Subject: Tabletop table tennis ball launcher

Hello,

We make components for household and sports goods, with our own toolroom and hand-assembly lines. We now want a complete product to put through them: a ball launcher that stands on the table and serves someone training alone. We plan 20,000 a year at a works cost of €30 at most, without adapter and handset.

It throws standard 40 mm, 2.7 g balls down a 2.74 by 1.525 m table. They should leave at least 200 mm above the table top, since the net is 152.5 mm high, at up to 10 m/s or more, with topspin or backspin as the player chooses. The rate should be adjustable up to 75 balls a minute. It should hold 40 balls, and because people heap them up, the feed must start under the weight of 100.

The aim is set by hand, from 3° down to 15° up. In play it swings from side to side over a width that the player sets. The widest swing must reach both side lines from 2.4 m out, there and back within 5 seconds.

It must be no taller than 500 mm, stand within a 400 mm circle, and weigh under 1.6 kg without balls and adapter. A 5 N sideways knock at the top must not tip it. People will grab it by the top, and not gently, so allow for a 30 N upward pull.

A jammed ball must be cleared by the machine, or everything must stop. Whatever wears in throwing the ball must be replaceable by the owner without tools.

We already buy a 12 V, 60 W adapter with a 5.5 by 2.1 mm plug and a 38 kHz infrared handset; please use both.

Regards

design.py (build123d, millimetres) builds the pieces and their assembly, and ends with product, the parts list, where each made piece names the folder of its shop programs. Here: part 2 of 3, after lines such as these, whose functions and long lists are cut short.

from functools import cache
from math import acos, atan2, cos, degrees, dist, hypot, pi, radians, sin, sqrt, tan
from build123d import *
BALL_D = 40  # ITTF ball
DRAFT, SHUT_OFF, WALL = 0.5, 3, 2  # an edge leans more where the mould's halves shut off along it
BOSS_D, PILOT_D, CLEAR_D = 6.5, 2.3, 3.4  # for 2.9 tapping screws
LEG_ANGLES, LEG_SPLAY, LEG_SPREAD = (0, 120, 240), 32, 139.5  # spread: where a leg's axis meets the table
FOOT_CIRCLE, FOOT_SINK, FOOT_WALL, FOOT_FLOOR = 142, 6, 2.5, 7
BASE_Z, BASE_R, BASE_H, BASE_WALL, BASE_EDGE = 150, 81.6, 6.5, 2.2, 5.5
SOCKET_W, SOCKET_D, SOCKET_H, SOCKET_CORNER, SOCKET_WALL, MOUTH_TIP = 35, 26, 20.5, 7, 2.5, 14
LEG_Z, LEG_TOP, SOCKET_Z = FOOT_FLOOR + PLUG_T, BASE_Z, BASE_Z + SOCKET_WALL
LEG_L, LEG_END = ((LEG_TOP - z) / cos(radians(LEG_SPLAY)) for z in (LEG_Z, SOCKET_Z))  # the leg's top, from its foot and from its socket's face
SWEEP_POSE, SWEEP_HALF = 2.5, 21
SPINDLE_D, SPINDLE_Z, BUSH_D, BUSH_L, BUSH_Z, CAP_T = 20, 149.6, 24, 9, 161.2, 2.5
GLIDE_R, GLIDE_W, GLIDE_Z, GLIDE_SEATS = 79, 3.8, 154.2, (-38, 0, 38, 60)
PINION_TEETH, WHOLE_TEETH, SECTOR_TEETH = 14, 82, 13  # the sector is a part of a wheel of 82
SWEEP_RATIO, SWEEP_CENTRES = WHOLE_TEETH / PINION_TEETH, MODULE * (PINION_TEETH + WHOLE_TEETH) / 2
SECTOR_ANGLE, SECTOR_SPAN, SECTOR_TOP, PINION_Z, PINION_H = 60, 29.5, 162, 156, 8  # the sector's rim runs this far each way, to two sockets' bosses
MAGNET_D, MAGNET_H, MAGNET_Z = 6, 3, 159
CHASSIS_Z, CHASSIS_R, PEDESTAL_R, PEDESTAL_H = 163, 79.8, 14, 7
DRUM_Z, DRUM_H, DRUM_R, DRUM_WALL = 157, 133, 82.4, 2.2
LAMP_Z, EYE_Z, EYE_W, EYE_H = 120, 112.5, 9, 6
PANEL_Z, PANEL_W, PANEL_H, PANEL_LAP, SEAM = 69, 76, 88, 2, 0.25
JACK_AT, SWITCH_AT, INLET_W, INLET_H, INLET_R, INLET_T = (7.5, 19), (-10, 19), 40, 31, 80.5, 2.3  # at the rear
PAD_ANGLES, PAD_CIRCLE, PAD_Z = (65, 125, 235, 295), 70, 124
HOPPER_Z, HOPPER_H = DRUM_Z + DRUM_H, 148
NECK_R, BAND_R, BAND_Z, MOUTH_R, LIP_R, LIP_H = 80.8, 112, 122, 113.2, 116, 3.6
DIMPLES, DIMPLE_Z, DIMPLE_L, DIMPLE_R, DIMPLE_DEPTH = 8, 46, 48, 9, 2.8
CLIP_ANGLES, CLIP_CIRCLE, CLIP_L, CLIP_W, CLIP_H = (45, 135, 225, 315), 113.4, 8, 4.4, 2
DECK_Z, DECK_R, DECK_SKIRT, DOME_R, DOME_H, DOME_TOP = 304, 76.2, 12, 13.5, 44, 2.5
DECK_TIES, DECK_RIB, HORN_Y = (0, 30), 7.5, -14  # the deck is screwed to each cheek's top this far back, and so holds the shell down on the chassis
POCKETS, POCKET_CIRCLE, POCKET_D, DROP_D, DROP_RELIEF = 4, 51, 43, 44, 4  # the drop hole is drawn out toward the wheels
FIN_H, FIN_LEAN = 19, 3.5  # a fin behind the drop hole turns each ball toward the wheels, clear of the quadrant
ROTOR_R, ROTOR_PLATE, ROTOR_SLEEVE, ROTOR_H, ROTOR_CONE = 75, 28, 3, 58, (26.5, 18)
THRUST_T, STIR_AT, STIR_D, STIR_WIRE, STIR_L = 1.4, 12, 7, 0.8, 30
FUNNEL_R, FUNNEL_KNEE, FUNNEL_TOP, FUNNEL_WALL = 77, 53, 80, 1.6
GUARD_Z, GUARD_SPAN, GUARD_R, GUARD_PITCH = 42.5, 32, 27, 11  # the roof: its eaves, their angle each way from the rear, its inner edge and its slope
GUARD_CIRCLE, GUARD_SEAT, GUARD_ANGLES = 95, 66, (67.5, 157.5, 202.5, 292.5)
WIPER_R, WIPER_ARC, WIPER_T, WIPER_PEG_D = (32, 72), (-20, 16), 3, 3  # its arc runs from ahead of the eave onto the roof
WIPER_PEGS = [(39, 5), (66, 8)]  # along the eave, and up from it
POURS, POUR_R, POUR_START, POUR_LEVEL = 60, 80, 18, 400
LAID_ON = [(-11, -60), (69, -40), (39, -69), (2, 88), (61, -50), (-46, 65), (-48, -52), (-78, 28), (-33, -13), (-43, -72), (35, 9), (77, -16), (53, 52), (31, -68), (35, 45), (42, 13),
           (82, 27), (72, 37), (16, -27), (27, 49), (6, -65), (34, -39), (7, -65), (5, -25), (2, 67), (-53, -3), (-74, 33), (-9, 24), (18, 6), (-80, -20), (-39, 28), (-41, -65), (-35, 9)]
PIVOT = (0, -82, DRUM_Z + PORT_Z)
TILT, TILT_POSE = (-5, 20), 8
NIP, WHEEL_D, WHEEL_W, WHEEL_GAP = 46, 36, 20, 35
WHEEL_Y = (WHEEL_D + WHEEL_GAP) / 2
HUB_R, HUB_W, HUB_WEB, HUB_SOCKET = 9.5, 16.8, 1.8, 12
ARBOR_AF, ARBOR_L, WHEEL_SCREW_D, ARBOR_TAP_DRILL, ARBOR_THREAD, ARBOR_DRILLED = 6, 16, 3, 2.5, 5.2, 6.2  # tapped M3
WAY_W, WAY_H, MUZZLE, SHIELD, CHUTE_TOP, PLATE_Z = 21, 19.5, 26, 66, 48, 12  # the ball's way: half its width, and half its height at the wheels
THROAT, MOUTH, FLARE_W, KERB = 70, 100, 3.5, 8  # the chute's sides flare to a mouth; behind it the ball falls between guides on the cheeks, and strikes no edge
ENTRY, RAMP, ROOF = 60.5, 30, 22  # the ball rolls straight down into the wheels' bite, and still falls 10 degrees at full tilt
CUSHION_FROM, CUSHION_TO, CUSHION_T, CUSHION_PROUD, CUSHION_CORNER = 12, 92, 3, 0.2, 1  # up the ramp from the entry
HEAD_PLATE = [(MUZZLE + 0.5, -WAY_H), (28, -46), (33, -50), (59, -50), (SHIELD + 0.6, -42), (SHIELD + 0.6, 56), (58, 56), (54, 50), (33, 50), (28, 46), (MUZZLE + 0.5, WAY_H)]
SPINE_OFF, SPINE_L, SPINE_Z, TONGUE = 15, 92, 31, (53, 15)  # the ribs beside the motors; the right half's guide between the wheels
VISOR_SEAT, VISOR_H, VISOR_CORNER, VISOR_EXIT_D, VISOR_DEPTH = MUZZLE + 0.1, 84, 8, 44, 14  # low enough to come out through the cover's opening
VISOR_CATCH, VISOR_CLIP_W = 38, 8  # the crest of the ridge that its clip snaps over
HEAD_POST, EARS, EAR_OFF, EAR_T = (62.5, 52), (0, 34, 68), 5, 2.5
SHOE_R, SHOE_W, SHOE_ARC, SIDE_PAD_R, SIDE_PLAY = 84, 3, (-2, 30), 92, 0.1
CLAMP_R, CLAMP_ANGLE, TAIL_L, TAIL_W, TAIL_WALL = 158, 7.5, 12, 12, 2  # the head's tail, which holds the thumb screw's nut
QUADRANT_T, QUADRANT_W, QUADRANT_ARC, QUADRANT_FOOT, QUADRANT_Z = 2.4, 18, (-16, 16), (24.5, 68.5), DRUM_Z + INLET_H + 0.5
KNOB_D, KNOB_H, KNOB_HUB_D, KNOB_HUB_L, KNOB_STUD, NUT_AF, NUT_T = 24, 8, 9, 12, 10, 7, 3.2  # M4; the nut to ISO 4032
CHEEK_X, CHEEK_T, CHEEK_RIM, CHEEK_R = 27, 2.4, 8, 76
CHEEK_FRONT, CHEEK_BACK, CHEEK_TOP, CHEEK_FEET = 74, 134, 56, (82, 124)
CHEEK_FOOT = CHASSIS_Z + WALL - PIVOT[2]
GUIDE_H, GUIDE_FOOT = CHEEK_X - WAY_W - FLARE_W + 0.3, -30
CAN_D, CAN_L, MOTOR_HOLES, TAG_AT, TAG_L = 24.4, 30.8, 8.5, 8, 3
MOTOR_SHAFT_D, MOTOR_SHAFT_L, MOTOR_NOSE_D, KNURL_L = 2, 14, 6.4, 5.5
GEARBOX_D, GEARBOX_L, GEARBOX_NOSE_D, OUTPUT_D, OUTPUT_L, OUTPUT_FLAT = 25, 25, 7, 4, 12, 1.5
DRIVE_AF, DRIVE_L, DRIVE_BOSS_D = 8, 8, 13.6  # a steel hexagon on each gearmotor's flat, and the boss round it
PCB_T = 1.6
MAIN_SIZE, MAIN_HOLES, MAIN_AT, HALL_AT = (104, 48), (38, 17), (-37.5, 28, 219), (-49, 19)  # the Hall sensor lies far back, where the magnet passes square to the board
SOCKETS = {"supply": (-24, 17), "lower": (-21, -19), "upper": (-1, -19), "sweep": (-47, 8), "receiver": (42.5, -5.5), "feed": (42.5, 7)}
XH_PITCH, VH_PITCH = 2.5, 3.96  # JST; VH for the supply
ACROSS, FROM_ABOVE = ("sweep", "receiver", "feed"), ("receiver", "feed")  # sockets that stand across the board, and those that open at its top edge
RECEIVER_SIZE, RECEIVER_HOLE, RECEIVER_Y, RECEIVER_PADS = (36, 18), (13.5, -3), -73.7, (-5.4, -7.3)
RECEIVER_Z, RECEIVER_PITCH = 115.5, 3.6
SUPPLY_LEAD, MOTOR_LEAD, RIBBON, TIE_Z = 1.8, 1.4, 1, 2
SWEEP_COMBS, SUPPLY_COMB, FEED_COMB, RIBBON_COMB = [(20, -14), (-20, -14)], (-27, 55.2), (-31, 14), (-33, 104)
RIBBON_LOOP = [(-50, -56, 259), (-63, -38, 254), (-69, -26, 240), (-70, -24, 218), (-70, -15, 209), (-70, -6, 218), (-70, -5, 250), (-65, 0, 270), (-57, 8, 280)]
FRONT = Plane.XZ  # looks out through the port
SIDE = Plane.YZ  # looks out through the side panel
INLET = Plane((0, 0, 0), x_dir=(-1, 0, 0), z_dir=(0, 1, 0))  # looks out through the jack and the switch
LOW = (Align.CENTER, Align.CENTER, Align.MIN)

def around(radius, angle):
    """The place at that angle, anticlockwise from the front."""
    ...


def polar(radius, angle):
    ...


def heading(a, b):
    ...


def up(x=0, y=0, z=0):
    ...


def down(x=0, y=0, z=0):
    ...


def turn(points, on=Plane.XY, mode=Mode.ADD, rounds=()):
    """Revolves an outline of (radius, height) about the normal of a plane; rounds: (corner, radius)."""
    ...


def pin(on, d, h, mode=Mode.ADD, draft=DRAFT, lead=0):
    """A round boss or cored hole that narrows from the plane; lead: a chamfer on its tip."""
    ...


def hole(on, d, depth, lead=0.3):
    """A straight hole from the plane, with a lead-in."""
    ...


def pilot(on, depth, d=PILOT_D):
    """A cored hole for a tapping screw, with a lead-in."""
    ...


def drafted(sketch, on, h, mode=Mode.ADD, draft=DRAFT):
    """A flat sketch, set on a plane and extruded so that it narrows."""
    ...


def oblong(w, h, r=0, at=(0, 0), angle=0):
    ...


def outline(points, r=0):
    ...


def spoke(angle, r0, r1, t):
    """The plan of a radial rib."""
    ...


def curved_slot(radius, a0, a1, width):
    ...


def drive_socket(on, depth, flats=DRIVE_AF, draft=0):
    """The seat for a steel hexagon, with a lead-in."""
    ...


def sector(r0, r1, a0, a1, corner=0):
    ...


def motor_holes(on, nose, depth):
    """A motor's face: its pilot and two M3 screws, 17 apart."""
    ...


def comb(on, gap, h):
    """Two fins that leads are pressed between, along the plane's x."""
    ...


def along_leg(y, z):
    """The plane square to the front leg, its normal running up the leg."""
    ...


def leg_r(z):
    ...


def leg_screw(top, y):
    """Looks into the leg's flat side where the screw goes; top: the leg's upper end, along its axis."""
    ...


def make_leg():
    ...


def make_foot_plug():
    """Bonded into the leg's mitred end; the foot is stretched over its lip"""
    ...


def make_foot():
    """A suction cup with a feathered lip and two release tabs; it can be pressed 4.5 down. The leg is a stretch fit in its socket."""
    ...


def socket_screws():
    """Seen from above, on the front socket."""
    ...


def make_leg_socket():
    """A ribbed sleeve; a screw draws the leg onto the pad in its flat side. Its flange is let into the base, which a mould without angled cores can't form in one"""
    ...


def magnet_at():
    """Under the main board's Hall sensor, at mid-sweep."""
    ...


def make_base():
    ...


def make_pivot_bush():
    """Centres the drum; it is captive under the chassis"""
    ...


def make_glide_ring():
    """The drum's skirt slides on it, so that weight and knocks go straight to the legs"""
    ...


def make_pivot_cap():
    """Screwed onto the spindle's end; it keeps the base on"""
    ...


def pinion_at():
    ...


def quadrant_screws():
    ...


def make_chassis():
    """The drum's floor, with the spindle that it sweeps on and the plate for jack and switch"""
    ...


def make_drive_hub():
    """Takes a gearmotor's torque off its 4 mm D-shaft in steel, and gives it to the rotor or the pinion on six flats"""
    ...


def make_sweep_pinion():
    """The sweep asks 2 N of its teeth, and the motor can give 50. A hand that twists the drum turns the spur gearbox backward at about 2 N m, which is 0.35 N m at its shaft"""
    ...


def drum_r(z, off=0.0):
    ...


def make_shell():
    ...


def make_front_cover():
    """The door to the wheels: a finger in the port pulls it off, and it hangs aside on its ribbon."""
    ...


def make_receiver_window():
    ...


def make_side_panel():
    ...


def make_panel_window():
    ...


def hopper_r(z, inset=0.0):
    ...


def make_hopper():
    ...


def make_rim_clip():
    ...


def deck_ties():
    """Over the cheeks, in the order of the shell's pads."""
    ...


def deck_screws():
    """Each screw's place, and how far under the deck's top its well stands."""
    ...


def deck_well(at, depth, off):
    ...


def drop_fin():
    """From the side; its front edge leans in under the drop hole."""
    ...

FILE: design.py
def make_deck():
    """The floor under the rotor, with the drop hole, and a dome that the gearmotor hangs in. Its ribs tie the shell's pads to the cheeks"""
    with BuildPart() as deck:
        turn([(0, DOME_H), (DOME_R, DOME_H), (DOME_R + 0.8, -WALL), (DECK_R - WALL - 0.2, -WALL), (DECK_R - WALL, -DECK_SKIRT), (DECK_R, -DECK_SKIRT), (DECK_R - 0.2, 0), (DOME_R + WALL + 0.8, 0),
              (DOME_R + WALL, DOME_H + DOME_TOP), (0, DOME_H + DOME_TOP)], rounds=[(6, 1), (7, 1), (8, 1.5)])
        for tie, angle in zip(deck_ties(), PAD_ANGLES):
            for end in (polar(DOME_R + 1.5, heading((0, 0), tie)), around(PAD_CIRCLE, angle)):
                drafted(oblong(dist(tie, end), 1.5, angle=-heading(tie, end)), down(*(Vector(tie) + Vector(end)).multiply(0.5).add((0, 0, -1))), DECK_RIB)
        for at, depth in deck_screws():
            add(deck_well(at, depth, 0) & Box(200, 200, 60, align=(Align.CENTER, Align.CENTER, Align.MAX), mode=Mode.PRIVATE).moved(Pos(0, 0, -1)))
            add(deck_well(at, depth, 1.7), mode=Mode.SUBTRACT)
            hole(up(*at, -depth), CLEAR_D, 3, 0)
        rest, out = PIVOT[2] + CHEEK_TOP + 0.3 - DECK_Z, CHEEK_X + CHEEK_RIM + 0.25
        with BuildPart(mode=Mode.PRIVATE) as horn:  # leads a cheek's top under its screws
            drafted(oblong(24, 1.8, at=(CHEEK_X + 11, -HORN_Y)), down(z=-1), 14)
            with BuildSketch(FRONT.offset(-HORN_Y)) as notch:
                Polygon((0, rest), (0, rest - 5), (out + 2, rest - 5), (out + 0.05, rest - 2.4), (out, rest), align=None)
            extrude(notch.sketch, 2, both=True, mode=Mode.SUBTRACT)
        add([horn.part, horn.part.mirror(SIDE)])
        with BuildPart(mode=Mode.PRIVATE) as fin:
            with BuildSketch(SIDE):
                Polygon(*drop_fin(), align=None)
            extrude(amount=WALL, both=True)
            drafted(oblong(WALL, 30, at=(0, -DECK_R)), down(), FIN_H, Mode.INTERSECT)
        add(fin.part)
        comb(down(*FEED_COMB, -1), MOTOR_LEAD, 8)
        for back in (0, DROP_RELIEF):
            hole(down(0, POCKET_CIRCLE - back), DROP_D, WALL, 0.8)
        motor_holes(up(z=DOME_H).rotated((0, 0, 90)), GEARBOX_NOSE_D, DOME_TOP)
    return deck.part


def make_thrust_washer():
    with BuildPart() as washer:
        with BuildSketch():
            Circle(5.2)
            Circle(OUTPUT_D / 2 + 0.1, mode=Mode.SUBTRACT)
        extrude(amount=THRUST_T)
    return washer.part


def pockets():
    return [around(POCKET_CIRCLE, 360 * (k + 0.5) / POCKETS) for k in range(POCKETS)]


def make_rotor():
    """Each pocket takes one ball over the drop hole"""
    (foot, top), under, hub = ROTOR_CONE, ROTOR_PLATE - WALL, DOME_H + DOME_TOP + 3.4
    with BuildPart() as rotor:
        turn([(0, hub), (DRIVE_BOSS_D / 2, hub), (DRIVE_BOSS_D / 2 + 0.1, ROTOR_H - WALL), (top - 1.5, ROTOR_H - WALL), (foot - 1.5, under), (ROTOR_R, under), (ROTOR_R, ROTOR_PLATE), (foot, ROTOR_PLATE), (top, ROTOR_H), (0, ROTOR_H)], rounds=[(6, 1), (8, 2)])
        for k in range(POCKETS):
            drafted(spoke(360 * k / POCKETS, foot - 1, ROTOR_R - 2, 1.3), down(z=under + 0.5), 8)
        for at in pockets():
            pin(down(*at, under + 0.5), POCKET_D + 3.6, under + 0.5 - ROTOR_SLEEVE)
            turn([(0, ROTOR_SLEEVE), (POCKET_D / 2 - 0.15, ROTOR_SLEEVE), (POCKET_D / 2 + 0.1, ROTOR_PLATE - 1), (POCKET_D / 2 + 1.1, ROTOR_PLATE), (0, ROTOR_PLATE)], up(*at), Mode.SUBTRACT)
        pin(up(STIR_AT, 0, ROTOR_H), STIR_D - 2 * STIR_WIRE + 0.25, 8, draft=0, lead=0.6)  # the spring's coils open to wind onto it
        pin(up(STIR_AT, 0, ROTOR_H - WALL), 2.6, 8, Mode.SUBTRACT)
        drive_socket(up(z=hub), DOME_H + OUTPUT_L - hub)
        hole(down(z=ROTOR_H), 2.2, WALL, 0)
    return rotor.part


def make_stirring_spring():
    with BuildPart() as spring:
        turn([(STIR_D / 2 - STIR_WIRE, 0), (STIR_D / 2, 0), (STIR_D / 2, STIR_L), (STIR_D / 2 - STIR_WIRE, STIR_L)])
    return spring.part


def eave(lift=0.0):
    """The slope of the guard's roof that the pockets come to, that far over its underside; x runs out along the eave."""
    plane = up(z=GUARD_Z).rotated((0, 0, 90 - GUARD_SPAN))
    return Plane(plane.location * Rot(GUARD_PITCH, 0, 0)).offset(lift)


def under_roof(lift, r0, r1, draft=0):
    """All that lies under the roof's two slopes, that far over their underside."""
    with BuildPart() as room:
        drafted(sector(r0, r1, 90 - GUARD_SPAN, 90 + GUARD_SPAN), up(z=ROTOR_PLATE), FUNNEL_KNEE + 3 - ROTOR_PLATE, draft=draft)
        slope = eave(lift)
        split(bisect_by=slope, keep=Keep.BOTTOM)
        split(bisect_by=Plane(slope.origin, z_dir=(-slope.z_dir.X, slope.z_dir.Y, slope.z_dir.Z)), keep=Keep.BOTTOM)
    return room.part


def funnel_face():
    """What the balls run on, from the rotor's edge up to the hopper's wall: (radius, height)."""
    return [(FUNNEL_R, ROTOR_PLATE), (FUNNEL_R + 0.3, FUNNEL_KNEE), (hopper_r(DECK_Z + FUNNEL_TOP - HOPPER_Z, WALL) - 1, FUNNEL_TOP)]


def make_guard():
    """A funnel whose upright throat keeps the lowest balls over the pockets, and in it a gabled roof over the drop hole: only the ball in the pocket falls"""
    (foot, knee, rim), t = funnel_face(), FUNNEL_WALL
    outside = [(rim[0] + 0.35, rim[1]), (rim[0] + 0.3, rim[1] - 1.8), (knee[0] + t + 0.3, knee[1] - 0.4), (foot[0] + t + 0.2, foot[1])]
    with BuildPart() as guard:
        add(under_roof(WALL, GUARD_R, FUNNEL_R + 1))
        add(under_roof(0, GUARD_R - 2, FUNNEL_R + 2), mode=Mode.SUBTRACT)
        turn([foot, knee, rim, *outside], rounds=[(1, 3)])
        add(under_roof(0, FUNNEL_R - 5, FUNNEL_R + 0.5, draft=DRAFT), mode=Mode.SUBTRACT)  # under the roof the throat is drafted the other way
        for at in WIPER_PEGS:
            hole(Plane(eave().location * Pos(*at)), WIPER_PEG_D + 0.2, WALL, 0)
        for angle in GUARD_ANGLES:  # a well sinks each screw under the balls' way
            at = around(GUARD_CIRCLE, angle)
            with BuildPart(mode=Mode.PRIVATE) as well:
                pin(up(*at, GUARD_SEAT), 7.4, 12, draft=-1)
                turn([knee, rim, (rim[0], knee[1])], mode=Mode.INTERSECT)
            add(well.part)
            pin(up(*at, GUARD_SEAT + t), 5, 12, Mode.SUBTRACT, draft=-1)
            hole(up(*at, GUARD_SEAT), 2.5, t, 0)
    return guard.part


def make_wiper():
    """A soft leaf ahead of the roof: it holds the heap off a pocket, and gives way to a ball that is still dropping in. Its pegs are pulled through the roof"""
    r = WIPER_PEG_D / 2
    with BuildPart() as wiper:
        drafted(sector(*WIPER_R, *WIPER_ARC, 3), Plane.XY, WIPER_T, draft=10)
        for at in WIPER_PEGS:
            turn([(0, 0), (r, 0), (r, WALL), (r + 0.6, WALL), (r + 0.6, WALL + 0.4), (r - 0.6, WALL + 2), (0, WALL + 2)], down(*at))
    return wiper.part


# ---------------------------------------------------------------- head and yoke
def on_ramp(along, over):
    """That far up the line that the ball's centre rolls down, and that far over it."""
    return tuple(Vector(along, over).rotate(Axis.Z, RAMP) + Vector(ENTRY, 0))[:2]


def ramp_at_x(x, over):
    return on_ramp((x - ENTRY + over * sin(radians(RAMP))) / cos(radians(RAMP)), over)


def ramp_at_y(y, over):
    return on_ramp((y - over * cos(radians(RAMP))) / sin(radians(RAMP)), over)


def chute_floor(off, end=CUSHION_TO):
    """From the lower wheel back: a hard lip, then the cushion's seat; off: how far under their face."""
    lip, seat = -BALL_D / 2 - off, -BALL_D / 2 - off - CUSHION_T + CUSHION_PROUD
    return [ramp_at_y(-WAY_H - off, lip), on_ramp(CUSHION_FROM - off, lip), on_ramp(CUSHION_FROM - off, seat), on_ramp(end, seat)]


def chute_roof(off):
    """Down the wall behind the upper wheel, and on to the nip."""
    return [ramp_at_x(SHIELD + WALL - off, ROOF + off), ramp_at_y(WAY_H + off, ROOF + off)]


def way_side(off):
    """The ball's way from the side, that far into its walls; it runs on beyond the head at the muzzle and over the chute."""
    top, floor = 2 * CHUTE_TOP, chute_floor(off, CUSHION_TO + BALL_D / 2)
    return outline([(0, -WAY_H - off), *floor, (floor[-1][0], top), (SHIELD + WALL - off, top), *chute_roof(off), (0, WAY_H + off)])


def flare(off, radius, top):
    """What the chute's side gains over its kerb, from the throat back to an arc about the tilt axis; off: how far into the wall."""
    kerb, inside = KERB - BALL_D / 2 - off, WAY_W + off
    with BuildSketch() as side:
        Polygon(ramp_at_x(THROAT, kerb), ramp_at_x(radius + 1, kerb), (radius + 1, top), (THROAT, top), align=None)
        Circle(radius, mode=Mode.INTERSECT)
    with BuildPart() as wedge:
        with BuildSketch(Plane.XZ) as plan:
            Polygon((THROAT, inside - 1), (THROAT, inside), (radius, inside + FLARE_W * (radius - THROAT) / (MOUTH - THROAT)), (radius, inside - 1), align=None)
        extrude(plan.sketch, CLAMP_R, both=True)
        drafted(side.sketch, up(z=inside - 1), 2 * FLARE_W, Mode.INTERSECT)
    return wedge.part


def ball_way():
    with BuildPart() as way:
        drafted(way_side(0), Plane.XY, WAY_W)
        add(flare(0, MOUTH + 1, CHUTE_TOP + 1))
    return way.part


def chute_ends():
    """All that lies under the chute's top edge and ahead of its rear one."""
    foot, corner = on_ramp(CUSHION_TO, -2 * CHUTE_TOP), on_ramp(CUSHION_TO, (CHUTE_TOP - on_ramp(CUSHION_TO, 0)[1]) / cos(radians(RAMP)))
    return drafted(outline([(0, foot[1]), foot, corner, (0, CHUTE_TOP)]), Plane.XY, CHEEK_X, Mode.PRIVATE, SHUT_OFF)


def ears():
    """The screws under the chute's floor."""
    return [on_ramp(along, -BALL_D / 2 - WALL - EAR_OFF - (CUSHION_T if along > CUSHION_FROM else 0)) for along in EARS]


def ear(root, at):
    with BuildSketch() as shape:
        SlotCenterPoint((Vector(root) + Vector(at)) / 2, at, 7.5)
    extrude(shape.sketch, EAR_T)


def tail(radius):
    """Square to the thumb screw, that far from the tilt axis, looking back; its x runs outward."""
    return Plane(polar(radius, CLAMP_ANGLE), x_dir=(0, 0, 1), z_dir=(*polar(1, CLAMP_ANGLE), 0))


def head_half(nose):
    """What both halves share: half the chute, the curved shoe, two pads that guide it on the cheek, and half the tail. nose: the outline ahead of the chute, from the top down."""
    out, kerb = WAY_W + WALL, KERB - BALL_D / 2
    with BuildPart() as half:
        drafted(outline([*chute_floor(WALL), on_ramp(CUSHION_TO, kerb), ramp_at_x(MOUTH - 1, kerb), (MOUTH - 16, CHUTE_TOP), (SHIELD, CHUTE_TOP), *nose]), Plane.XY, out)
        add(flare(WALL, MOUTH, CHUTE_TOP))
        add(chute_ends(), mode=Mode.INTERSECT)
        drafted(curved_slot(SHOE_R, *SHOE_ARC, SHOE_W + 0.1), up(z=out - 1), CHEEK_X + CHEEK_T + 0.8 - out)
        for angle in SHOE_ARC[0], SHOE_ARC[1] - 2:
            pin(up(*polar(SIDE_PAD_R, angle), out - 1), 4, CHEEK_X - SIDE_PLAY + 1 - out, lead=0.3)
        for at in ears():
            ear(Vector(at) + Vector(polar(EAR_OFF + 1, RAMP + 90)), at)
        with BuildSketch(mode=Mode.PRIVATE) as plan:
            add(oblong(2 * TAIL_L, TAIL_W, at=polar(CLAMP_R, CLAMP_ANGLE), angle=CLAMP_ANGLE))
            Circle(CLAMP_R, mode=Mode.INTERSECT)
        drafted(plan.sketch, Plane.XY, TAIL_W / 2)
        with BuildSketch(tail(CLAMP_R - TAIL_WALL)) as nut:  # the nut is shut in between the halves
            RegularPolygon(NUT_AF / 2 + 0.1, 6, major_radius=False)
        extrude(nut.sketch, -NUT_T - 0.2, mode=Mode.SUBTRACT)
        reach = KNOB_STUD - QUADRANT_T - 0.2
        hole(tail(CLAMP_R - reach), 4.4, reach + 1, 0)
    return half.part


def make_right_head_half():
    """Open beside both wheels, so that they slide off their arbors; a tongue between them guides the ball."""
    x, y = TONGUE
    nose = [ramp_at_x(SHIELD, ROOF - 1), (x, y), (MUZZLE, y), (MUZZLE, -y), (x, -y), (SHIELD, 1 - WAY_H), (SHIELD, -WAY_H - WALL)]
    with BuildPart() as half:
        add(head_half(nose))
        ear((SHIELD + 1, CHUTE_TOP - 2), HEAD_POST)
        add(ball_way(), mode=Mode.SUBTRACT)
        for at in [*ears(), HEAD_POST]:
            hole(up(*at), CLEAR_D, EAR_T, 0)
        out, catch = WAY_W + WALL, VISOR_CATCH
        with BuildSketch(Plane.XZ) as ridge:  # for the visor's clip
            Polygon((catch - 2, out - 0.5), (catch - 2, out), (catch - 1, out + 1), (catch, out + 1), (catch + 1, out), (catch + 1, out - 0.5), align=None)
        extrude(ridge.sketch, VISOR_CLIP_W / 2 + 1, both=True)
    return half.part


def make_left_head_half():
    """Carries both motors, between two deep ribs that keep the nip from springing open."""
    top, waist = WAY_H + WALL, WAY_H + WALL + 1
    with BuildPart(mode=Mode.PRIVATE) as spines:
        for side in (-1, 1):
            drafted(oblong(WALL, SPINE_L, at=(NIP + side * SPINE_OFF, 0)), up(z=PLATE_Z + 1), SPINE_Z - PLATE_Z - 1)
        with BuildSketch(SIDE):
            edge = [(SPINE_L / 2 + 1, 0), (SPINE_L / 2 + 1, PLATE_Z + 2 * WALL), (waist, SPINE_Z)]
            Polygon(*edge, *((-y, z) for y, z in edge[::-1]), align=None)
        extrude(amount=SHIELD, mode=Mode.INTERSECT)
    with BuildPart() as half:
        add(head_half([*chute_roof(WALL), (MUZZLE, top), (MUZZLE, -top)]))
        drafted(outline(HEAD_PLATE), up(z=PLATE_Z), WALL, draft=0)
        add(spines.part)
        add(ball_way(), mode=Mode.SUBTRACT)
        with BuildSketch(Plane.XZ) as slot:  # the wheels' room
            Polygon((0, 0), (SHIELD + 0.35, 0), (SHIELD + 0.2, PLATE_Z), (0, PLATE_Z), align=None)
        extrude(slot.sketch, 60, both=True, mode=Mode.SUBTRACT)
        pin(down(*HEAD_POST, PLATE_Z), BOSS_D + 0.2, PLATE_Z)
        pin(down(*HEAD_POST, PLATE_Z + WALL), 3.6, 4, Mode.SUBTRACT)
        for at in ears():
            pin(up(*at), BOSS_D + 0.2, 9.5)
        for at in [*ears(), HEAD_POST]:
            pilot(up(*at), 8.2)
        for side in (-1, 1):
            motor_holes(down(NIP, side * WHEEL_Y, PLATE_Z + WALL), MOTOR_NOSE_D, WALL)
        mirror(about=Plane.XY, mode=Mode.REPLACE)
    return half.part


def muzzle_face(way=-1):
    """Where the visor seats, looking forward, or back with way 1; its x runs outward."""
    return Plane((VISOR_SEAT, 0, 0), x_dir=(0, 0, 1), z_dir=(way, 0, 0))


def make_visor():
    """Keeps fingers off the front of both tyres, and is open only for the ball. A collar places it on the left half's muzzle, and two side walls on the right half's tongue.
    Its clip lets go at a pull of about 6 N, at a strain of 1.2%"""
    front, back = muzzle_face(), muzzle_face(1).offset(-1)
    out, top, plate, catch = WAY_W + WALL, WAY_H + WALL, PLATE_Z + WALL, VISOR_CATCH
    with BuildPart(mode=Mode.PRIVATE) as clip:
        with BuildSketch(Plane.XZ):
            Polygon((VISOR_SEAT - 1, out + 1.2), (catch - 0.05, out + 1.2), (catch + 1, out + 0.15), (catch + 2, out + 0.15), (catch + 3.8, out + 1.4), (catch + 3.8, out + 2.8), (VISOR_SEAT - 1, out + 2.6), align=None)
        extrude(amount=VISOR_CLIP_W, both=True)
        drafted(oblong(10, VISOR_CLIP_W, at=(out + 2, 0)), back, 20, Mode.INTERSECT)
    with BuildPart() as visor:
        drafted(oblong(out + plate, VISOR_H, VISOR_CORNER, at=((out - plate) / 2, 0)), front, WALL)
        drafted(oblong(out + 2, 2 * top + 3.8, 0.5, at=(-(out + 2) / 2, 0)), front, WALL)
        drafted(oblong(out + 2.4, VISOR_CLIP_W + 4, 0.5, at=((out + 2.4) / 2, 0)), front, WALL)
        hole(front, VISOR_EXIT_D, WALL, 0.8)
        drafted(oblong(1.6, 2 * top + 3.4, at=(-out - 1, 0)), back, 4.2)  # the collar ends short of the rib beside the motors
        for side in (-1, 1):
            drafted(oblong(9.6, 1.6, at=(3 - out, side * (top + 0.9))), back, 4.2)
            drafted(oblong(1.8, 19, at=(out - 1.1, side * (TONGUE[1] + 9.55))), back, VISOR_DEPTH + 1)
        add(clip.part)
    return visor.part


def cushion_size():
    return CUSHION_TO - CUSHION_FROM - 2, 2 * WAY_W - 1


def make_cushion():
    """Self-adhesive, slow-recovery polyurethane foam on the chute's floor: the falling ball lands dead on it and rolls to the wheels in a steady time"""
    with BuildPart() as cushion:
        extrude(oblong(*cushion_size(), CUSHION_CORNER), CUSHION_T)
    return cushion.part


def make_wheel_arbor():
    """Pressed on the knurl of a motor's 2 mm shaft for good; it drives the wheel on six flats, and its end takes the wheel's M3 thumb screw"""
    with BuildPart() as arbor:
        with BuildSketch():
            RegularPolygon(ARBOR_AF / 2, 6, major_radius=False)
        extrude(amount=ARBOR_L)
        hole(Plane.XY, MOTOR_SHAFT_D, ARBOR_L, 0)
        hole(down(z=ARBOR_L), ARBOR_TAP_DRILL, ARBOR_DRILLED, 0)
        hole(down(z=ARBOR_L), WHEEL_SCREW_D, ARBOR_THREAD, 0)
    return arbor.part


def hub_rim():
    """The drafted face that the tyre is glued onto."""
    return [(HUB_R - 0.1, HUB_W / 2), (HUB_R + 0.1, -HUB_W / 2)]


def make_wheel_hub():
    """With its tyre it is the spare wheel: it slides onto the arbor, and a thumb screw draws its web against the arbor's end"""
    w, rim, boss = HUB_W / 2, HUB_R - 1.6, ARBOR_AF / 2 + 1.8
    web = w - HUB_WEB
    with BuildPart() as hub:
        turn([(0, w), *hub_rim(), (rim + 0.1, -w), (rim - 0.1, web), (boss + 0.1, web), (boss - 0.05, web - HUB_SOCKET), (0, web - HUB_SOCKET)], rounds=[(1, 0.6), (4, 0.5), (5, 0.5)])
        for angle in (0, 120, 240):
            drafted(spoke(angle, boss - 0.5, rim + 0.5, 1.2), down(z=web + 0.5), HUB_SOCKET - 0.5)
        drive_socket(up(z=web - HUB_SOCKET), HUB_SOCKET, ARBOR_AF, DRAFT)
        hole(down(z=w), WHEEL_SCREW_D + 0.2, HUB_WEB, 0)
    return hub.part


def make_tyre():
    """Sponge, 8.5 thick, glued onto its hub. It is the nip's spring: a ball presses it 2.5 in with 13 to 20 N over 27 mm, which passes the wheels' speed and spin
    up to 12 m/s, and it is changed when 1 mm has worn off. Its sides are dished to clear the motor's screws."""
    side = [(WHEEL_D / 2, WHEEL_W / 2), (HUB_R + 5, WHEEL_W / 2), (HUB_R + 2.5, HUB_W / 2)]
    with BuildPart() as tyre:
        turn([*side, *hub_rim(), *((r, -z) for r, z in side[::-1])], rounds=[(0, 1), (-1, 1)])
    return tyre.part


def cheek_screws():
    return [(side * (CHEEK_X + CHEEK_RIM / 2), PIVOT[1] + y) for side in (-1, 1) for y in CHEEK_FEET]


def cheek_outline(inset):
    with BuildSketch() as shape:
        Polygon((CHEEK_FRONT + inset, CHEEK_FOOT + inset), (CHEEK_BACK - inset, CHEEK_FOOT + inset), (CHEEK_BACK - inset, CHEEK_TOP - inset), (58 + inset, CHEEK_TOP - inset), (58 + inset, 0), (CHEEK_FRONT + inset, 0), align=None)
        Circle(CHEEK_R + inset, mode=Mode.SUBTRACT)
    return shape.sketch


def cheek_guide(inset):
    """It stands inward, flush with the chute's mouth."""
    with BuildSketch() as shape:
        Polygon((0, GUIDE_FOOT + inset), (CHEEK_BACK, GUIDE_FOOT + inset), (CHEEK_BACK, CHEEK_TOP), (0, CHEEK_TOP), align=None)
        Circle(MOUTH + 0.6 + inset, mode=Mode.SUBTRACT)
    return shape.sketch


@cache
def cheek():
    """One side of the yoke, and of the shaft that the ball falls down. Its curved slot is centred on the port, and the slot's ends stop the tilt"""
    slack = degrees(0.15 / SHOE_R)
    with BuildPart() as plate:
        drafted(cheek_outline(0), Plane.XY, CHEEK_RIM)
        with BuildSketch() as pocket:
            add(cheek_outline(WALL))
            with Locations(*((y, CHEEK_FOOT) for y in CHEEK_FEET), *((y - PIVOT[1], CHEEK_TOP) for y in DECK_TIES)):
                RectangleRounded(6.4, 22, 1.5, mode=Mode.SUBTRACT)
            with Locations(((CHEEK_FRONT + CHEEK_BACK) / 2, CHEEK_FOOT + 30)):
                Rectangle(CHEEK_BACK, 1.6, mode=Mode.SUBTRACT)
        drafted(mirror(cheek_guide(0), Plane.XZ, mode=Mode.PRIVATE), down(), GUIDE_H, draft=20)
        for hollow, depth in (pocket.sketch, CHEEK_RIM - CHEEK_T), (pocket.sketch & cheek_guide(CHEEK_T + 0.5), CHEEK_RIM - CHEEK_T + GUIDE_H):
            drafted(mirror(hollow, Plane.XZ, mode=Mode.PRIVATE), down(z=CHEEK_RIM), depth, Mode.SUBTRACT)
        drafted(curved_slot(SHOE_R, SHOE_ARC[0] - TILT[1] + slack, SHOE_ARC[1] - TILT[0] - slack, SHOE_W + 0.3), Plane.XY, CHEEK_T, Mode.SUBTRACT, draft=0)
        for y in CHEEK_FEET:
            pilot(Plane((y, CHEEK_FOOT, CHEEK_RIM / 2), z_dir=(0, 1, 0)), 9)
        for y in DECK_TIES:
            pilot(Plane((y - PIVOT[1], CHEEK_TOP, CHEEK_RIM / 2), z_dir=(0, -1, 0)), 9)
    return plate.part


def make_right_cheek():
    with BuildPart() as plate:
        add(cheek())
    return plate.part


def quadrant_side():
    """The quadrant from the side: an arc about the tilt axis, then straight down to its foot."""
    low, high = QUADRANT_ARC
    inner, outer, floor = CLAMP_R, CLAMP_R + QUADRANT_T, QUADRANT_Z - PIVOT[2]
    with BuildSketch() as shape:
        add(sector(inner, outer, low, high))
        Polygon(polar(inner, low), (polar(inner, low)[0], floor), (polar(outer, low)[0], floor), polar(outer, low), align=None)
    return shape.sketch


def make_quadrant():
    """Stands behind the head. The thumb screw, outside the shell, is the head's handle, and draws its tail against this arc. The forked foot is pushed up to the tail"""
    floor, back, half = QUADRANT_Z - PIVOT[2], polar(CLAMP_R + QUADRANT_T, QUADRANT_ARC[0])[0], QUADRANT_W / 2
    ends = [polar(CLAMP_R + QUADRANT_T / 2, CLAMP_ANGLE - tilt + more)[1] for tilt, more in zip(TILT, (0.4, -0.4))]
    screw_x, screw_z = QUADRANT_FOOT[1] - PIVOT[1], QUADRANT_FOOT[0]
    behind = Plane((back, 0, 0), x_dir=(0, 0, 1), z_dir=(-1, 0, 0))  # looks forward; x across, y up
    with BuildPart() as quadrant:
        extrude(quadrant_side(), screw_z, both=True)
        with BuildSketch(behind) as face:
            edge = [(screw_z - 5, floor), (screw_z - 5, floor + 3), (half, floor + 14), (half, -floor)]
            Polygon(*edge, *((-x, y) for x, y in edge[::-1]), align=None)
            with Locations((0, sum(ends) / 2)):
                SlotCenterToCenter(ends[0] - ends[1], 4.5, rotation=90, mode=Mode.SUBTRACT)
        extrude(face.sketch, 12, both=True, mode=Mode.INTERSECT)
        drafted(oblong(2 * screw_z + 8, 2.5, at=(0, floor + 1.25)), behind, back - screw_x + 4.5)
        for side in (-1, 1):
            with BuildSketch(Plane((screw_x, floor - 1, side * screw_z), x_dir=(-1, 0, 0), z_dir=(0, 1, 0))) as fork:
                Circle(CLEAR_D / 2)
                Polygon((0, -CLEAR_D / 2), (6, -CLEAR_D / 2 - 0.1), (6, CLEAR_D / 2 + 0.1), (0, CLEAR_D / 2), align=None)
            extrude(fork.sketch, 5, mode=Mode.SUBTRACT)
    return quadrant.part


def main_holes():
    return [(i * MAIN_HOLES[0], j * MAIN_HOLES[1]) for i in (-1, 1) for j in (-1, 1)]


def board_bosses():
    return [(MAIN_AT[1] - PIVOT[1] + v, MAIN_AT[2] - PIVOT[2] + u) for u, v in main_holes()]


def make_left_cheek():
    """Carries the main board."""
    top = -MAIN_AT[0] - CHEEK_X
    with BuildPart() as plate:
        mirror(cheek(), about=Plane.XY)
        for at in board_bosses():
            foot = GUIDE_H - 1 if hypot(*at) > MOUTH and at[1] > GUIDE_FOOT else -1
            pin(down(*at, foot), BOSS_D + 0.2, top + foot)
            pilot(up(*at, -top), top - 1.6)
    return plate.part


# ---------------------------------------------------------------- boards
def make_main_board():
    with BuildPart() as board:
        with BuildSketch():
            Rectangle(*MAIN_SIZE)
            with Locations(*main_holes()):
                Circle(1.6, mode=Mode.SUBTRACT)
        extrude(amount=PCB_T)
    return board.part


def receiver_outline():
    w, h = RECEIVER_SIZE[0] / 2, RECEIVER_SIZE[1] / 2
    return [(-w, -h), (w, -h), (w, h - 6), (w - 10, h), (10 - w, h), (-w, h - 6)]


def make_receiver_board():
    with BuildPart() as board:
        with BuildSketch():
            Polygon(*receiver_outline(), align=None)
            with Locations(*((side * RECEIVER_HOLE[0], RECEIVER_HOLE[1]) for side in (-1, 1))):
                Circle(1.25, mode=Mode.SUBTRACT)
            with Locations(*((x, LAMP_Z - RECEIVER_Z) for x in (-1.27, 1.27))):
                Circle(0.45, mode=Mode.SUBTRACT)
        extrude(amount=PCB_T)
    return board.part


# ---------------------------------------------------------------- bought parts
def motor_body(front, nose_d, nose_h, shaft_d):
    """A 370 can with its solder tags and a dot by the plus one, its face at z = 0; front: the length of a gearbox before it."""
    with BuildPart() as motor:
        box = [(GEARBOX_D / 2, 0), (GEARBOX_D / 2, -front), (CAN_D / 2, -front)] if front else [(CAN_D / 2 - 0.8, 0), (CAN_D / 2, -0.8)]
        turn([(0, nose_h), (nose_d / 2, nose_h), (nose_d / 2, 0), *box, (CAN_D / 2, -front - CAN_L), (0, -front - CAN_L)])
        hole(down(z=nose_h), shaft_d + 0.04, nose_h + 10, 0)
        for side in (-1, 1):
            hole(down(side * MOTOR_HOLES), 3, 4.5, 0)
            with Locations((0, side * TAG_AT, -front - CAN_L - TAG_L)):
                Box(2, 0.5, TAG_L, align=LOW)
        pin(down(3.5, -TAG_AT, -front - CAN_L), 2, 0.3)
    return motor.part

def make_launch_motor():
    return motor_body(0, MOTOR_NOSE_D, 1.7, MOTOR_SHAFT_D)


def make_launch_shaft():
    with BuildPart() as shaft:
        pin(up(z=-9.9), MOTOR_SHAFT_D, MOTOR_SHAFT_L + 9.9, draft=0, lead=0.2)
        with BuildSketch(up(z=MOTOR_SHAFT_L - KNURL_L - 0.2)) as knurl:  # its teeth stand 0.02 high and bite into the arbor
            Circle(MOTOR_SHAFT_D / 2 + 0.02)
        extrude(knurl.sketch, KNURL_L)
        with BuildSketch(up(z=MOTOR_SHAFT_L - KNURL_L - 0.2)) as grooves:
            with PolarLocations(MOTOR_SHAFT_D / 2 + 0.05, 10):
                Rectangle(0.24, 0.24, rotation=45)
        extrude(grooves.sketch, KNURL_L + 0.2, mode=Mode.SUBTRACT)
    return shaft.part


def make_gearmotor():
    return motor_body(GEARBOX_L, GEARBOX_NOSE_D, DOME_TOP, OUTPUT_D)


def make_gearmotor_shaft():
    with BuildPart() as shaft:
        pin(up(z=-9.9), OUTPUT_D, OUTPUT_L + 9.9, draft=0, lead=0.2)
        with Locations((OUTPUT_FLAT + 1, 0, OUTPUT_L - 8)):
            Box(2, OUTPUT_D, 8, align=LOW, mode=Mode.SUBTRACT)
        hole(down(z=OUTPUT_L), 2, 6, 0)
    return shaft.part


def make_capacitor():
    """A ceramic disc that lies across a motor's tags."""
    with BuildPart() as disc:
        turn([(0, 0.2), (2.5, 0.2), (2.5, 2.4), (0, 2.4)], rounds=[(1, 0.8), (2, 0.8)])
        with Locations((0, 0, 1.3)):
            Cylinder(0.25, 2 * TAG_AT - 0.5, rotation=(90, 0, 0))
    return disc.part


def pan_screw(d, length, head_d, head_h, point):
    with BuildPart() as screw:
        turn([(0, -length), (d / 2 - point * 0.5 if point > 1 else d / 2 - point, -length), (d / 2, point - length), (d / 2, 0), (head_d / 2, 0), (head_d / 2, head_h / 2), (head_d / 3.2, head_h), (0, head_h)])
        with Locations((0, 0, head_h * 0.6)):
            for angle in (0, 90):
                Box(d, d / 5, head_h, rotation=(0, 0, angle), align=LOW, mode=Mode.SUBTRACT)
    return screw.part


def make_screw():
    return pan_screw(2.9, 9.5, 5.5, 2.4, 2.3)


def make_small_screw():
    return pan_screw(2.2, 6.5, 4.2, 1.8, 1.8)


def make_motor_screw():
    return pan_screw(3, 5, 5.6, 2.4, 0.35)


def make_gearmotor_screw():
    return pan_screw(3, 6, 5.6, 2.4, 0.35)


def make_shaft_screw():
    return pan_screw(2, 6, 4, 1.6, 0.25)


def make_thumb_screw():
    top = KNOB_HUB_L + KNOB_H
    with BuildPart() as screw:
        turn([(0, -KNOB_STUD), (1.6, -KNOB_STUD), (2, 0.4 - KNOB_STUD), (2, 0), (KNOB_HUB_D / 2, 0), (KNOB_HUB_D / 2, KNOB_HUB_L), (KNOB_D / 2, KNOB_HUB_L), (KNOB_D / 2, top), (0, top)], rounds=[(6, 1), (7, 2)])
        with BuildSketch(up(z=KNOB_HUB_L)):
            with PolarLocations(KNOB_D / 2 + 1.5, 6, start_angle=30):
                Circle(4)
        extrude(amount=KNOB_H, mode=Mode.SUBTRACT)
    return screw.part


def make_wheel_screw():
    """M3 x 6, under a knurled nylon head."""
    with BuildPart() as screw:
        turn([(0, -6), (1.15, -6), (1.5, -5.65), (1.5, 0), (3.5, 0), (3.5, 4), (6, 4), (6, 7.5), (0, 7.5)], rounds=[(7, 0.5)])
        with BuildSketch(up(z=4)):
            with PolarLocations(6.3, 16):
                Circle(0.8)
        extrude(amount=3.5, mode=Mode.SUBTRACT)
        with Locations((0, 0, 5.5)):
            for angle in (0, 90):
                Box(4, 0.8, 2, rotation=(0, 0, angle), align=LOW, mode=Mode.SUBTRACT)
    return screw.part


def ring(bore, d, z0, z1):
    with BuildPart() as part:
        turn([(bore / 2, z0), (d / 2, z0), (d / 2, z1), (bore / 2, z1)])
    return part.part


def make_washer():
    return ring(4.3, 9, 0, 0.8)


def make_nut():
    with BuildPart() as nut:
        with BuildSketch():
            RegularPolygon(NUT_AF / 2, 6, major_radius=False)
            Circle(2, mode=Mode.SUBTRACT)
        extrude(amount=NUT_T)
    return nut.part


def make_magnet():
    with BuildPart() as magnet:
        Cylinder(MAGNET_D / 2, MAGNET_H, align=LOW)
    return magnet.part


def tie_loop(grow):
    """Round a motor's can and the two leads that lie on it."""
    r, top = CAN_D / 2 + grow, CAN_D / 2 + MOTOR_LEAD + 0.1 + grow
    with BuildSketch() as loop:
        Circle(r)
        Polygon((0, 0), polar(r - 0.05, 58), (MOTOR_LEAD + grow / 3, top), (-MOTOR_LEAD - grow / 3, top), polar(r - 0.05, 122), align=None)
    return loop.sketch


def make_cable_tie():
    with BuildPart() as tie:
        extrude(tie_loop(1), 2.5)
        with Locations((CAN_D / 2 + 2.2, 0, 1.25)):
            Box(3.6, 4.4, 4.4)
        extrude(tie_loop(0), 2.5, mode=Mode.SUBTRACT)
    return tie.part


def make_switch():
    with BuildPart() as switch:
        with Locations((0, 0, -11)):
            Box(19, 12.7, 11, align=LOW)
        Box(21, 15, 2, align=LOW)
        with BuildSketch(Plane.XZ):
            Polygon((-8.3, 2), (8.3, 2), (8.3, 5), (0, 3.2), (-8.3, 3), align=None)
        extrude(amount=5, both=True)
        with Locations(*((x, 0, -17) for x in (-3.5, 3.5))):
            Box(0.8, 4.8, 6, align=LOW)
    return switch.part


def make_jack():
    with BuildPart() as jack:
        turn([(0, -13), (3.25, -13), (3.25, -8), (4, -8), (4, 0), (5, 0), (5, 2), (2.85, 2), (2.85, -7), (1, -7), (1, 0.5), (0, 0.5)])
    return jack.part


def make_jack_nut():
    with BuildPart() as nut:
        with BuildSketch():
            RegularPolygon(6.5, 6, major_radius=False)
            Circle(4, mode=Mode.SUBTRACT)
        extrude(amount=4)
    return nut.part


def make_lamp():
    with BuildPart() as lamp:
        turn([(0, 0), (2.9, 0), (2.9, 1), (2.5, 1), (2.5, 8.6), (0, 8.6)], rounds=[(4, 2.4)])
        with Locations(*((x, 0, -4) for x in (-1.27, 1.27))):
            Box(0.5, 0.5, 4, align=LOW)
    return lamp.part


def make_ball():
    with BuildPart() as ball:
        Sphere(BALL_D / 2)
    return ball.part


# ---------------------------------------------------------------- where the pieces stand
def facing(at, way):
    """The place of a screw whose head looks that way."""
    return Plane(at, z_dir=way).location


UP, DOWN, LEFT, RIGHT, FORE, AFT = (0, 0, 1), (0, 0, -1), (-1, 0, 0), (1, 0, 0), (0, -1, 0), (0, 1, 0)
FLIP = Rot(180, 0, 0)
TRIPOD, DRUM, HOPPER, DECK = Rot(0, 0, SWEEP_POSE), Pos(0, 0, DRUM_Z), Pos(0, 0, HOPPER_Z), Pos(0, 0, DECK_Z)
LEGS = [Rot(0, 0, SWEEP_POSE + angle) for angle in LEG_ANGLES]
YOKE = Plane(PIVOT, x_dir=AFT, z_dir=RIGHT).location
HEAD = YOKE * Rot(0, 0, -TILT_POSE)
WHEELS = [HEAD * Pos(NIP, side * WHEEL_Y) for side in (1, -1)]
LAUNCH_MOTORS = [wheel * Pos(0, 0, -PLATE_Z - WALL) for wheel in WHEELS]
CUSHION = HEAD * Pos(*on_ramp(CUSHION_FROM + 0.3 + cushion_size()[0] / 2, CUSHION_PROUD - CUSHION_T - BALL_D / 2 + 0.1)) * Rot(0, 0, RAMP) * Rot(-90, 0, 0)
FEED_SHAFT = DECK * Pos(0, 0, DOME_H)
FEED_MOTOR = FEED_SHAFT * Rot(0, 0, 90)  # its tags lie across the ball's way, where that is lowest
SWEEP_MOTOR = Pos(*pinion_at(), CHASSIS_Z + PEDESTAL_H) * FLIP
PINION_TURN = SECTOR_ANGLE + 90 + 180 / PINION_TEETH - SWEEP_POSE * SWEEP_RATIO  # at mid-sweep a gap faces the sector's middle tooth
SWEEP_SHAFT = SWEEP_MOTOR * Rot(0, 0, -PINION_TURN)
CLAMP = HEAD * tail(CLAMP_R).location
MAIN = Plane(MAIN_AT, x_dir=UP, z_dir=LEFT).location
RECEIVER = Plane((0, RECEIVER_Y + PCB_T, DRUM_Z + RECEIVER_Z), x_dir=RIGHT, z_dir=FORE).location
TIES = [at * Rot(0, 0, turned) * Pos(0, 0, -CAN_L) for at, turned in zip(LAUNCH_MOTORS, (180, 0))]  # the leads lie toward the barrel
JACK, SWITCH = (DRUM * INLET.location * Pos(*at, INLET_R) * Rot(0, 0, turned) for at, turned in ((JACK_AT, 0), (SWITCH_AT, 90)))
MOTORS = [(place, CAN_L) for place in LAUNCH_MOTORS] + [(place, GEARBOX_L + CAN_L) for place in (FEED_MOTOR, SWEEP_MOTOR)]


def bowl():
    """The edges that a ball meets in the hopper's half section, as radius + height j: stirring spring, rotor, funnel and wall."""
    (foot, top), stir = ROTOR_CONE, STIR_AT + STIR_D / 2 + 0.3
    rotor = [(0, ROTOR_H + STIR_L + 0.3), (stir, ROTOR_H + STIR_L + 0.3), (stir, ROTOR_H), (top, ROTOR_H), (foot, ROTOR_PLATE), (BAND_R, ROTOR_PLATE)]
    wall = [(hopper_r(z, WALL), z) for z in (DIMPLE_Z, BAND_Z + 0.3)] + [(MOUTH_R - WALL, z) for z in (HOPPER_H - LIP_H, HOPPER_H)]
    lines = [[complex(r, level + z) for r, z in line] for line, level in ((rotor, DECK_Z), (funnel_face(), DECK_Z), (wall, HOPPER_Z))]
    return [edge for line in lines for edge in zip(line, line[1:])]


def nearest(at, edge, span=180):
    """The point nearest to a ball on an edge that is turned that far each way from the rear."""
    angle = radians(min(max(degrees(atan2(at[0], at[1])), -span), span))
    along = ((complex(at[0] * sin(angle) + at[1] * cos(angle), at[2]) - edge[0]) / (edge[1] - edge[0])).real
    point = edge[0] + (edge[1] - edge[0]) * min(max(along, 0), 1)
    return point.real * sin(angle), point.real * cos(angle), point.imag


def settle(x, y, balls):
    """Where a ball comes to rest that is let fall there."""
    roofs = (DECK_Z + FUNNEL_KNEE, GUARD_SPAN), (DECK_Z + GUARD_Z + WALL + WIPER_T, GUARD_SPAN - WIPER_ARC[0])
    edges = [(edge, 180) for edge in bowl()] + [((complex(GUARD_R, z), complex(BAND_R, z)), span) for z, span in roofs]
    at, reach = (x, y, HOPPER_Z + HOPPER_H + 2 * BALL_D), BALL_D / 2 + 0.01
    for fall in [4] * 90 + [4 * 0.88**k for k in range(60)]:
        at = (at[0], at[1], at[2] - fall)
        others, walls = [ball for ball in balls if dist(at, ball) < BALL_D + 6], [edge for edge in edges if dist(at, nearest(at, *edge)) < reach + 6]
        for _ in range(10):
            for point, apart in [(ball, 2 * reach) for ball in others] + [(nearest(at, *edge), reach) for edge in walls]:
                if dist(at, point) < apart:
                    at = tuple(p + (a - p) * apart / dist(at, point) for a, p in zip(at, point))
    return at


def heap():
    """The balls' centres, from the lowest up."""
    balls = []
    for k in range(POURS):
        at = settle(*around(POUR_R * sqrt(1 - k % 15 / 15), POUR_START + 137.5 * k), balls)
        balls += [at] if at[2] < POUR_LEVEL else []
    for x, y in LAID_ON:
        balls.append(settle(x, y, balls))
    return sorted(balls, key=lambda at: at[2])


def spot(place, x=0, y=0, z=0):
    return [round(v, 2) for v in (place * Pos(x, y, z)).position]


def wire(d, colour, *points):
    """A lead through (body, point) pairs."""
    at = [Vector(p) for _, p in points]
    ways = [((p - at[max(k - 1, 0)]).normalized() if k else Vector()) + ((at[k + 1] - p).normalized() if k < len(at) - 1 else Vector()) for k, p in enumerate(at)]
    return {"d": d, "finish": colour + " plastic", "through": [[body, list(p), [round(v, 3) for v in way.normalized()]] for (body, p), way in zip(points, ways)]}


def socket_pin(socket, pole):
    """Where a socket's pin lies on the main board; pole: half pitches from its middle."""
    (u, v), off = SOCKETS[socket], pole * (VH_PITCH if socket == "supply" else XH_PITCH) / 2
    return (u, v + off) if socket in ACROSS else (u + off, v)


def plugged(socket, pole):
    """The last points of a lead, into its pin of a socket on the main board."""
    u, v = socket_pin(socket, pole)
    way = [(18, 3.3), (8, 3.3), (0, 0)] if socket in FROM_ABOVE else [(0, 13), (0, 0)]
    return [("drum", spot(MAIN, u + along, v, PCB_T + z)) for along, z in way]


def motor_leads(motor, body, socket, way, crossed=False):
    """A red and a black 24 AWG lead from a motor's tags to pins 1 and 2 of its socket; way(tag) gives the points between.
    Red goes to the dotted tag (-1), and the shaft turns clockwise as seen from its end; crossed: red goes to the other tag, and it turns anticlockwise."""
    place, length = MOTORS[motor]
    ends = [("red", 1 if crossed else -1, -1), ("black", -1 if crossed else 1, 1)]
    return [wire(MOTOR_LEAD, colour, (body, spot(place, 0, tag * TAG_AT, -length - TAG_L + 0.8)), *way(tag), *plugged(socket, pole)) for colour, tag, pole in ends]


def tied(motor, pole):
    """A launch motor's lead goes back along the can, under the tie, and round in a loop."""
    near = pole == (-1, 1)[motor]
    x, y = (-1 if near else 1) * MOTOR_LEAD / 2, (CAN_D + MOTOR_LEAD) / 2 + 0.05
    way = ([] if near else [(5, -2, -6)]) + [(x, y - 1, -4.5), (x, y, TIE_Z - 1.5), (x, y, TIE_Z + 4), (x, y + 4.5, TIE_Z + 8.5), (x, y + 9, TIE_Z + 4), (x, y + 9.5, -5)]
    return [("head", spot(TIES[motor], *at)) for at in way]


def combed(at, z, way=-1):
    """Two points that take a lead straight through a comb, along x."""
    return [("drum", (at[0] + side * way * 3.5, at[1], z)) for side in (-1, 1)]


def receiver_lead(core, colour):
    """One core of the 28 AWG ribbon to the receiver board: lamp, +5 V, signal, ground."""
    x, off, z = RECEIVER_PADS[0] + core * RECEIVER_PITCH, 1.1 * core, DRUM_Z + RIBBON_COMB[1]
    first = [("drum", at) for at in (spot(RECEIVER, x, RECEIVER_PADS[1]), (x - 3, -69.5 + off, z + 4), (-18, -69.5 + off, z + 2))]
    last = [("drum", at) for at in (*((a + off, b, c) for a, b, c in RIBBON_LOOP), (-49, 16 + 2 * off, 287))]
    return wire(RIBBON, colour, *first, *combed((RIBBON_COMB[0], -70 + off), z), *last, *plugged("receiver", 2 * core - 3))


def copies(name, first, last=None):
    return [f"{name}-{k}" for k in range(first, (last or first) + 1)]


def put(names, way=None, travel=30, **more):
    names = [names] if isinstance(names, str) else names
    return {"put": names, **({"from": list(way), "travel": travel} if way else {}), **more}


if __name__ == "__main__":
    screw, small_screw, motor_screw = make_screw(), make_small_screw(), make_motor_screw()
    gearmotor, gearmotor_shaft, launch_motor, launch_shaft = make_gearmotor(), make_gearmotor_shaft(), make_launch_motor(), make_launch_shaft()
    socket, leg, plug, foot = make_leg_socket(), make_leg(), make_foot_plug(), make_foot()
    clip, hub, tyre, capacitor = make_rim_clip(), make_wheel_hub(), make_tyre(), make_capacitor()
    gearmotor_screw, shaft_screw, wheel_screw, tie = make_gearmotor_screw(), make_shaft_screw(), make_wheel_screw(), make_cable_tie()
    drive_hub, arbor, ball, balls = make_drive_hub(), make_wheel_arbor(), make_ball(), heap()
    assembly = Compound(children=[
        TRIPOD * Pos(0, 0, BASE_Z) * make_base(),  # Base-1
        *[at * along_leg(-leg_r(SOCKET_Z), SOCKET_Z).location * socket for at in LEGS],  # Leg socket
        *[at * along_leg(-leg_r(LEG_Z), LEG_Z).location * leg for at in LEGS],  # Leg
        *[at * along_leg(-leg_r(LEG_Z), LEG_Z).location * plug for at in LEGS],  # Foot plug
        *[at * Pos(0, -FOOT_CIRCLE) * foot for at in LEGS],  # Suction foot
        Pos(0, 0, BUSH_Z) * make_pivot_bush(),  # Pivot bush-1
        TRIPOD * Pos(0, 0, GLIDE_Z) * make_glide_ring(),  # Glide ring-1
        TRIPOD * Pos(*magnet_at(), MAGNET_Z) * make_magnet(),  # Magnet-1
        Pos(0, 0, SPINDLE_Z) * make_pivot_cap(),  # Pivot cap-1
        Pos(0, 0, CHASSIS_Z) * make_chassis(),  # Chassis-1
        SWEEP_MOTOR * gearmotor,  # Sweep gearmotor-1
        SWEEP_SHAFT * gearmotor_shaft,  # Sweep gearmotor shaft-1
        Pos(*pinion_at(), PINION_Z) * Rot(0, 0, PINION_TURN) * make_sweep_pinion(),  # Sweep pinion-1
        DRUM * make_shell(),  # Shell-1
        DRUM * make_front_cover(),  # Front cover-1
        Plane((0, -80, DRUM_Z + EYE_Z), x_dir=RIGHT, z_dir=FORE).location * make_receiver_window(),  # Receiver window-1
        RECEIVER * make_receiver_board(),  # Receiver board-1
        RECEIVER * Pos(0, LAMP_Z - RECEIVER_Z, PCB_T) * make_lamp(),  # Lamp-1
        DRUM * make_side_panel(),  # Side panel-1
        DRUM * make_panel_window(),  # Panel window-1
        JACK * make_jack(),  # Power jack-1
        JACK * Pos(0, 0, -4 - INLET_T + 0.05) * Rot(0, 0, 90) * make_jack_nut(),  # Jack nut-1
        SWITCH * make_switch(),  # Power switch-1
        YOKE * Pos(0, 0, CHEEK_X) * make_right_cheek(),  # Right cheek-1
        YOKE * Pos(0, 0, -CHEEK_X) * make_left_cheek(),  # Left cheek-1
        MAIN * make_main_board(),  # Main board-1
        HEAD * make_right_head_half(),  # Right head half-1
        HEAD * make_left_head_half(),  # Left head half-1
        HEAD * make_visor(),  # Visor-1
        CUSHION * make_cushion(),  # Cushion-1
        YOKE * make_quadrant(),  # Tilt quadrant-1
        CLAMP * Pos(0, 0, -TAIL_WALL - NUT_T) * make_nut(),  # Clamp nut-1
        CLAMP * Pos(0, 0, QUADRANT_T) * make_washer(),  # Friction washer-1
        CLAMP * Pos(0, 0, QUADRANT_T + 0.8) * make_thumb_screw(),  # Thumb screw-1
        *[at * launch_motor for at in LAUNCH_MOTORS],  # Launch motor
        *[at * launch_shaft for at in LAUNCH_MOTORS],  # Launch motor shaft
        *[at * Pos(0, 0, HUB_W / 2 - HUB_WEB - ARBOR_L) * arbor for at in WHEELS],  # Wheel arbor
        *[at * hub for at in WHEELS],  # Wheel hub
        *[at * tyre for at in WHEELS],  # Tyre
        *[at * Pos(0, 0, HUB_W / 2) * wheel_screw for at in WHEELS],  # Wheel screw
        DECK * make_deck(),  # Deck-1
        FEED_MOTOR * gearmotor,  # Feed gearmotor-1
        FEED_SHAFT * gearmotor_shaft,  # Feed gearmotor shaft-1
        FEED_SHAFT * Pos(0, 0, DOME_TOP) * make_thrust_washer(),  # Thrust washer-1
        *[at * Pos(0, 0, OUTPUT_L - DRIVE_L) * drive_hub for at in (FEED_SHAFT, SWEEP_SHAFT)],  # Drive hub
        DECK * make_rotor(),  # Rotor-1
        DECK * Pos(0, 0, ROTOR_H) * shaft_screw,  # Shaft screw-1
        Pos(*pinion_at(), PINION_Z) * FLIP * shaft_screw,  # Shaft screw-2
        DECK * Pos(STIR_AT, 0, ROTOR_H) * make_stirring_spring(),  # Stirring spring-1
        HOPPER * make_hopper(),  # Hopper-1
        DECK * make_guard(),  # Guard-1
        DECK * eave(WALL).location * make_wiper(),  # Wiper-1
        *[HOPPER * Rot(0, 0, angle) * Pos(0, -CLIP_CIRCLE, HOPPER_H) * clip for angle in CLIP_ANGLES],  # Rim clip
        *[at * Pos(0, 0, -length) * FLIP * capacitor for at, length in MOTORS],  # Suppression capacitor
        *[at * Pos(side * MOTOR_HOLES, 0, WALL) * motor_screw for at in LAUNCH_MOTORS for side in (-1, 1)],  # Motor screw
        *[at * Pos(side * MOTOR_HOLES, 0, DOME_TOP) * gearmotor_screw for at in (FEED_MOTOR, SWEEP_MOTOR) for side in (-1, 1)],  # Gearmotor screw
        *[at * Pos(0, 0, TIE_Z) * tie for at in TIES],  # Cable tie
        *[HEAD * Pos(*at, EAR_T) * screw for at in [HEAD_POST, *ears()]],  # Screw
        *[MAIN * Pos(*at, PCB_T) * screw for at in main_holes()],  # Screw
        *[facing((*at, CHASSIS_Z), DOWN) * screw for at in cheek_screws()],  # Screw
        *[DECK * Pos(*at, 2.04 - depth) * screw for at, depth in deck_screws()],  # Screw
        facing((0, 0, SPINDLE_Z - CAP_T), DOWN) * screw,  # Screw-21
        *[at * Pos(*hole_at, LEG_TOP) * FLIP * screw for at in LEGS for hole_at in socket_screws()],  # Screw
        *[at * along_leg(-leg_r(SOCKET_Z), SOCKET_Z).location * leg_screw(LEG_END, SOCKET_D / 2 + 0.22).location * FLIP * screw for at in LEGS],  # Screw
        *[Pos(*at, QUADRANT_Z + 2.47) * screw for at in quadrant_screws()],  # Screw
        *[RECEIVER * Pos(side * RECEIVER_HOLE[0], RECEIVER_HOLE[1]) * FLIP * small_screw for side in (-1, 1)],  # Small screw
        *[DECK * Pos(*around(GUARD_CIRCLE, angle), GUARD_SEAT + FUNNEL_WALL) * small_screw for angle in GUARD_ANGLES],  # Small screw
        *[Pos(*at) * ball for at in balls],  # Ball
    ])

    BLUE, BLACK = "#1a7fdc plastic", "black plastic"
    GEARMOTOR, MOTOR = "DC gear motor 25GA370 12 V 2 W 226:1 21 rpm, shaft end tapped M2", "DC motor RK-370 12 V 6 W 8000 rpm, clockwise with plus on the dotted tag, knurled shaft 14 long"

    def made(folder, material, finish, **more):
        return {"folder": folder, "material": material, "finish": finish, **more}

    def tapped(d, pitch, x, z, depth):
        return {"male": False, "d": d, "pitch": pitch, "from": [x, 0, z], "to": [x, 0, z - depth]}

    face_holes = [tapped(3, 0.5, side * MOTOR_HOLES, 0, 4.5) for side in (-1, 1)]
    gearmotor_case = {"bought": GEARMOTOR, "material": "steel", "finish": "zinc steel", "grams": 92, "threads": face_holes}
    gearmotor_output = {"bought": GEARMOTOR, "material": "steel", "finish": "steel", "grams": 2, "threads": [tapped(2, 0.4, 0, OUTPUT_L, 6)]}
    up_leg = [[round(v, 4) for v in Plane(at * along_leg(0, 0).location).z_dir] for at in LEGS]
    down_leg = [[-v for v in way] for way in up_leg]
    leg_flat = [[round(v, 4) for v in Plane(at * along_leg(0, 0).location).y_dir] for at in LEGS]
    behind_tail, over_roof, over_ramp, off_muzzle = ([round(v, 4) for v in plane.z_dir] for plane in (Plane(CLAMP), eave(), Plane(CUSHION), Plane(HEAD * muzzle_face().location)))
    panel_edge = [sqrt(drum_r(PANEL_Z) ** 2 - (PANEL_W / 2) ** 2), -PANEL_W / 2, DRUM_Z + PANEL_Z]

    product = {
        "name": "OUKEI table tennis robot",
        "yearly": 20000,
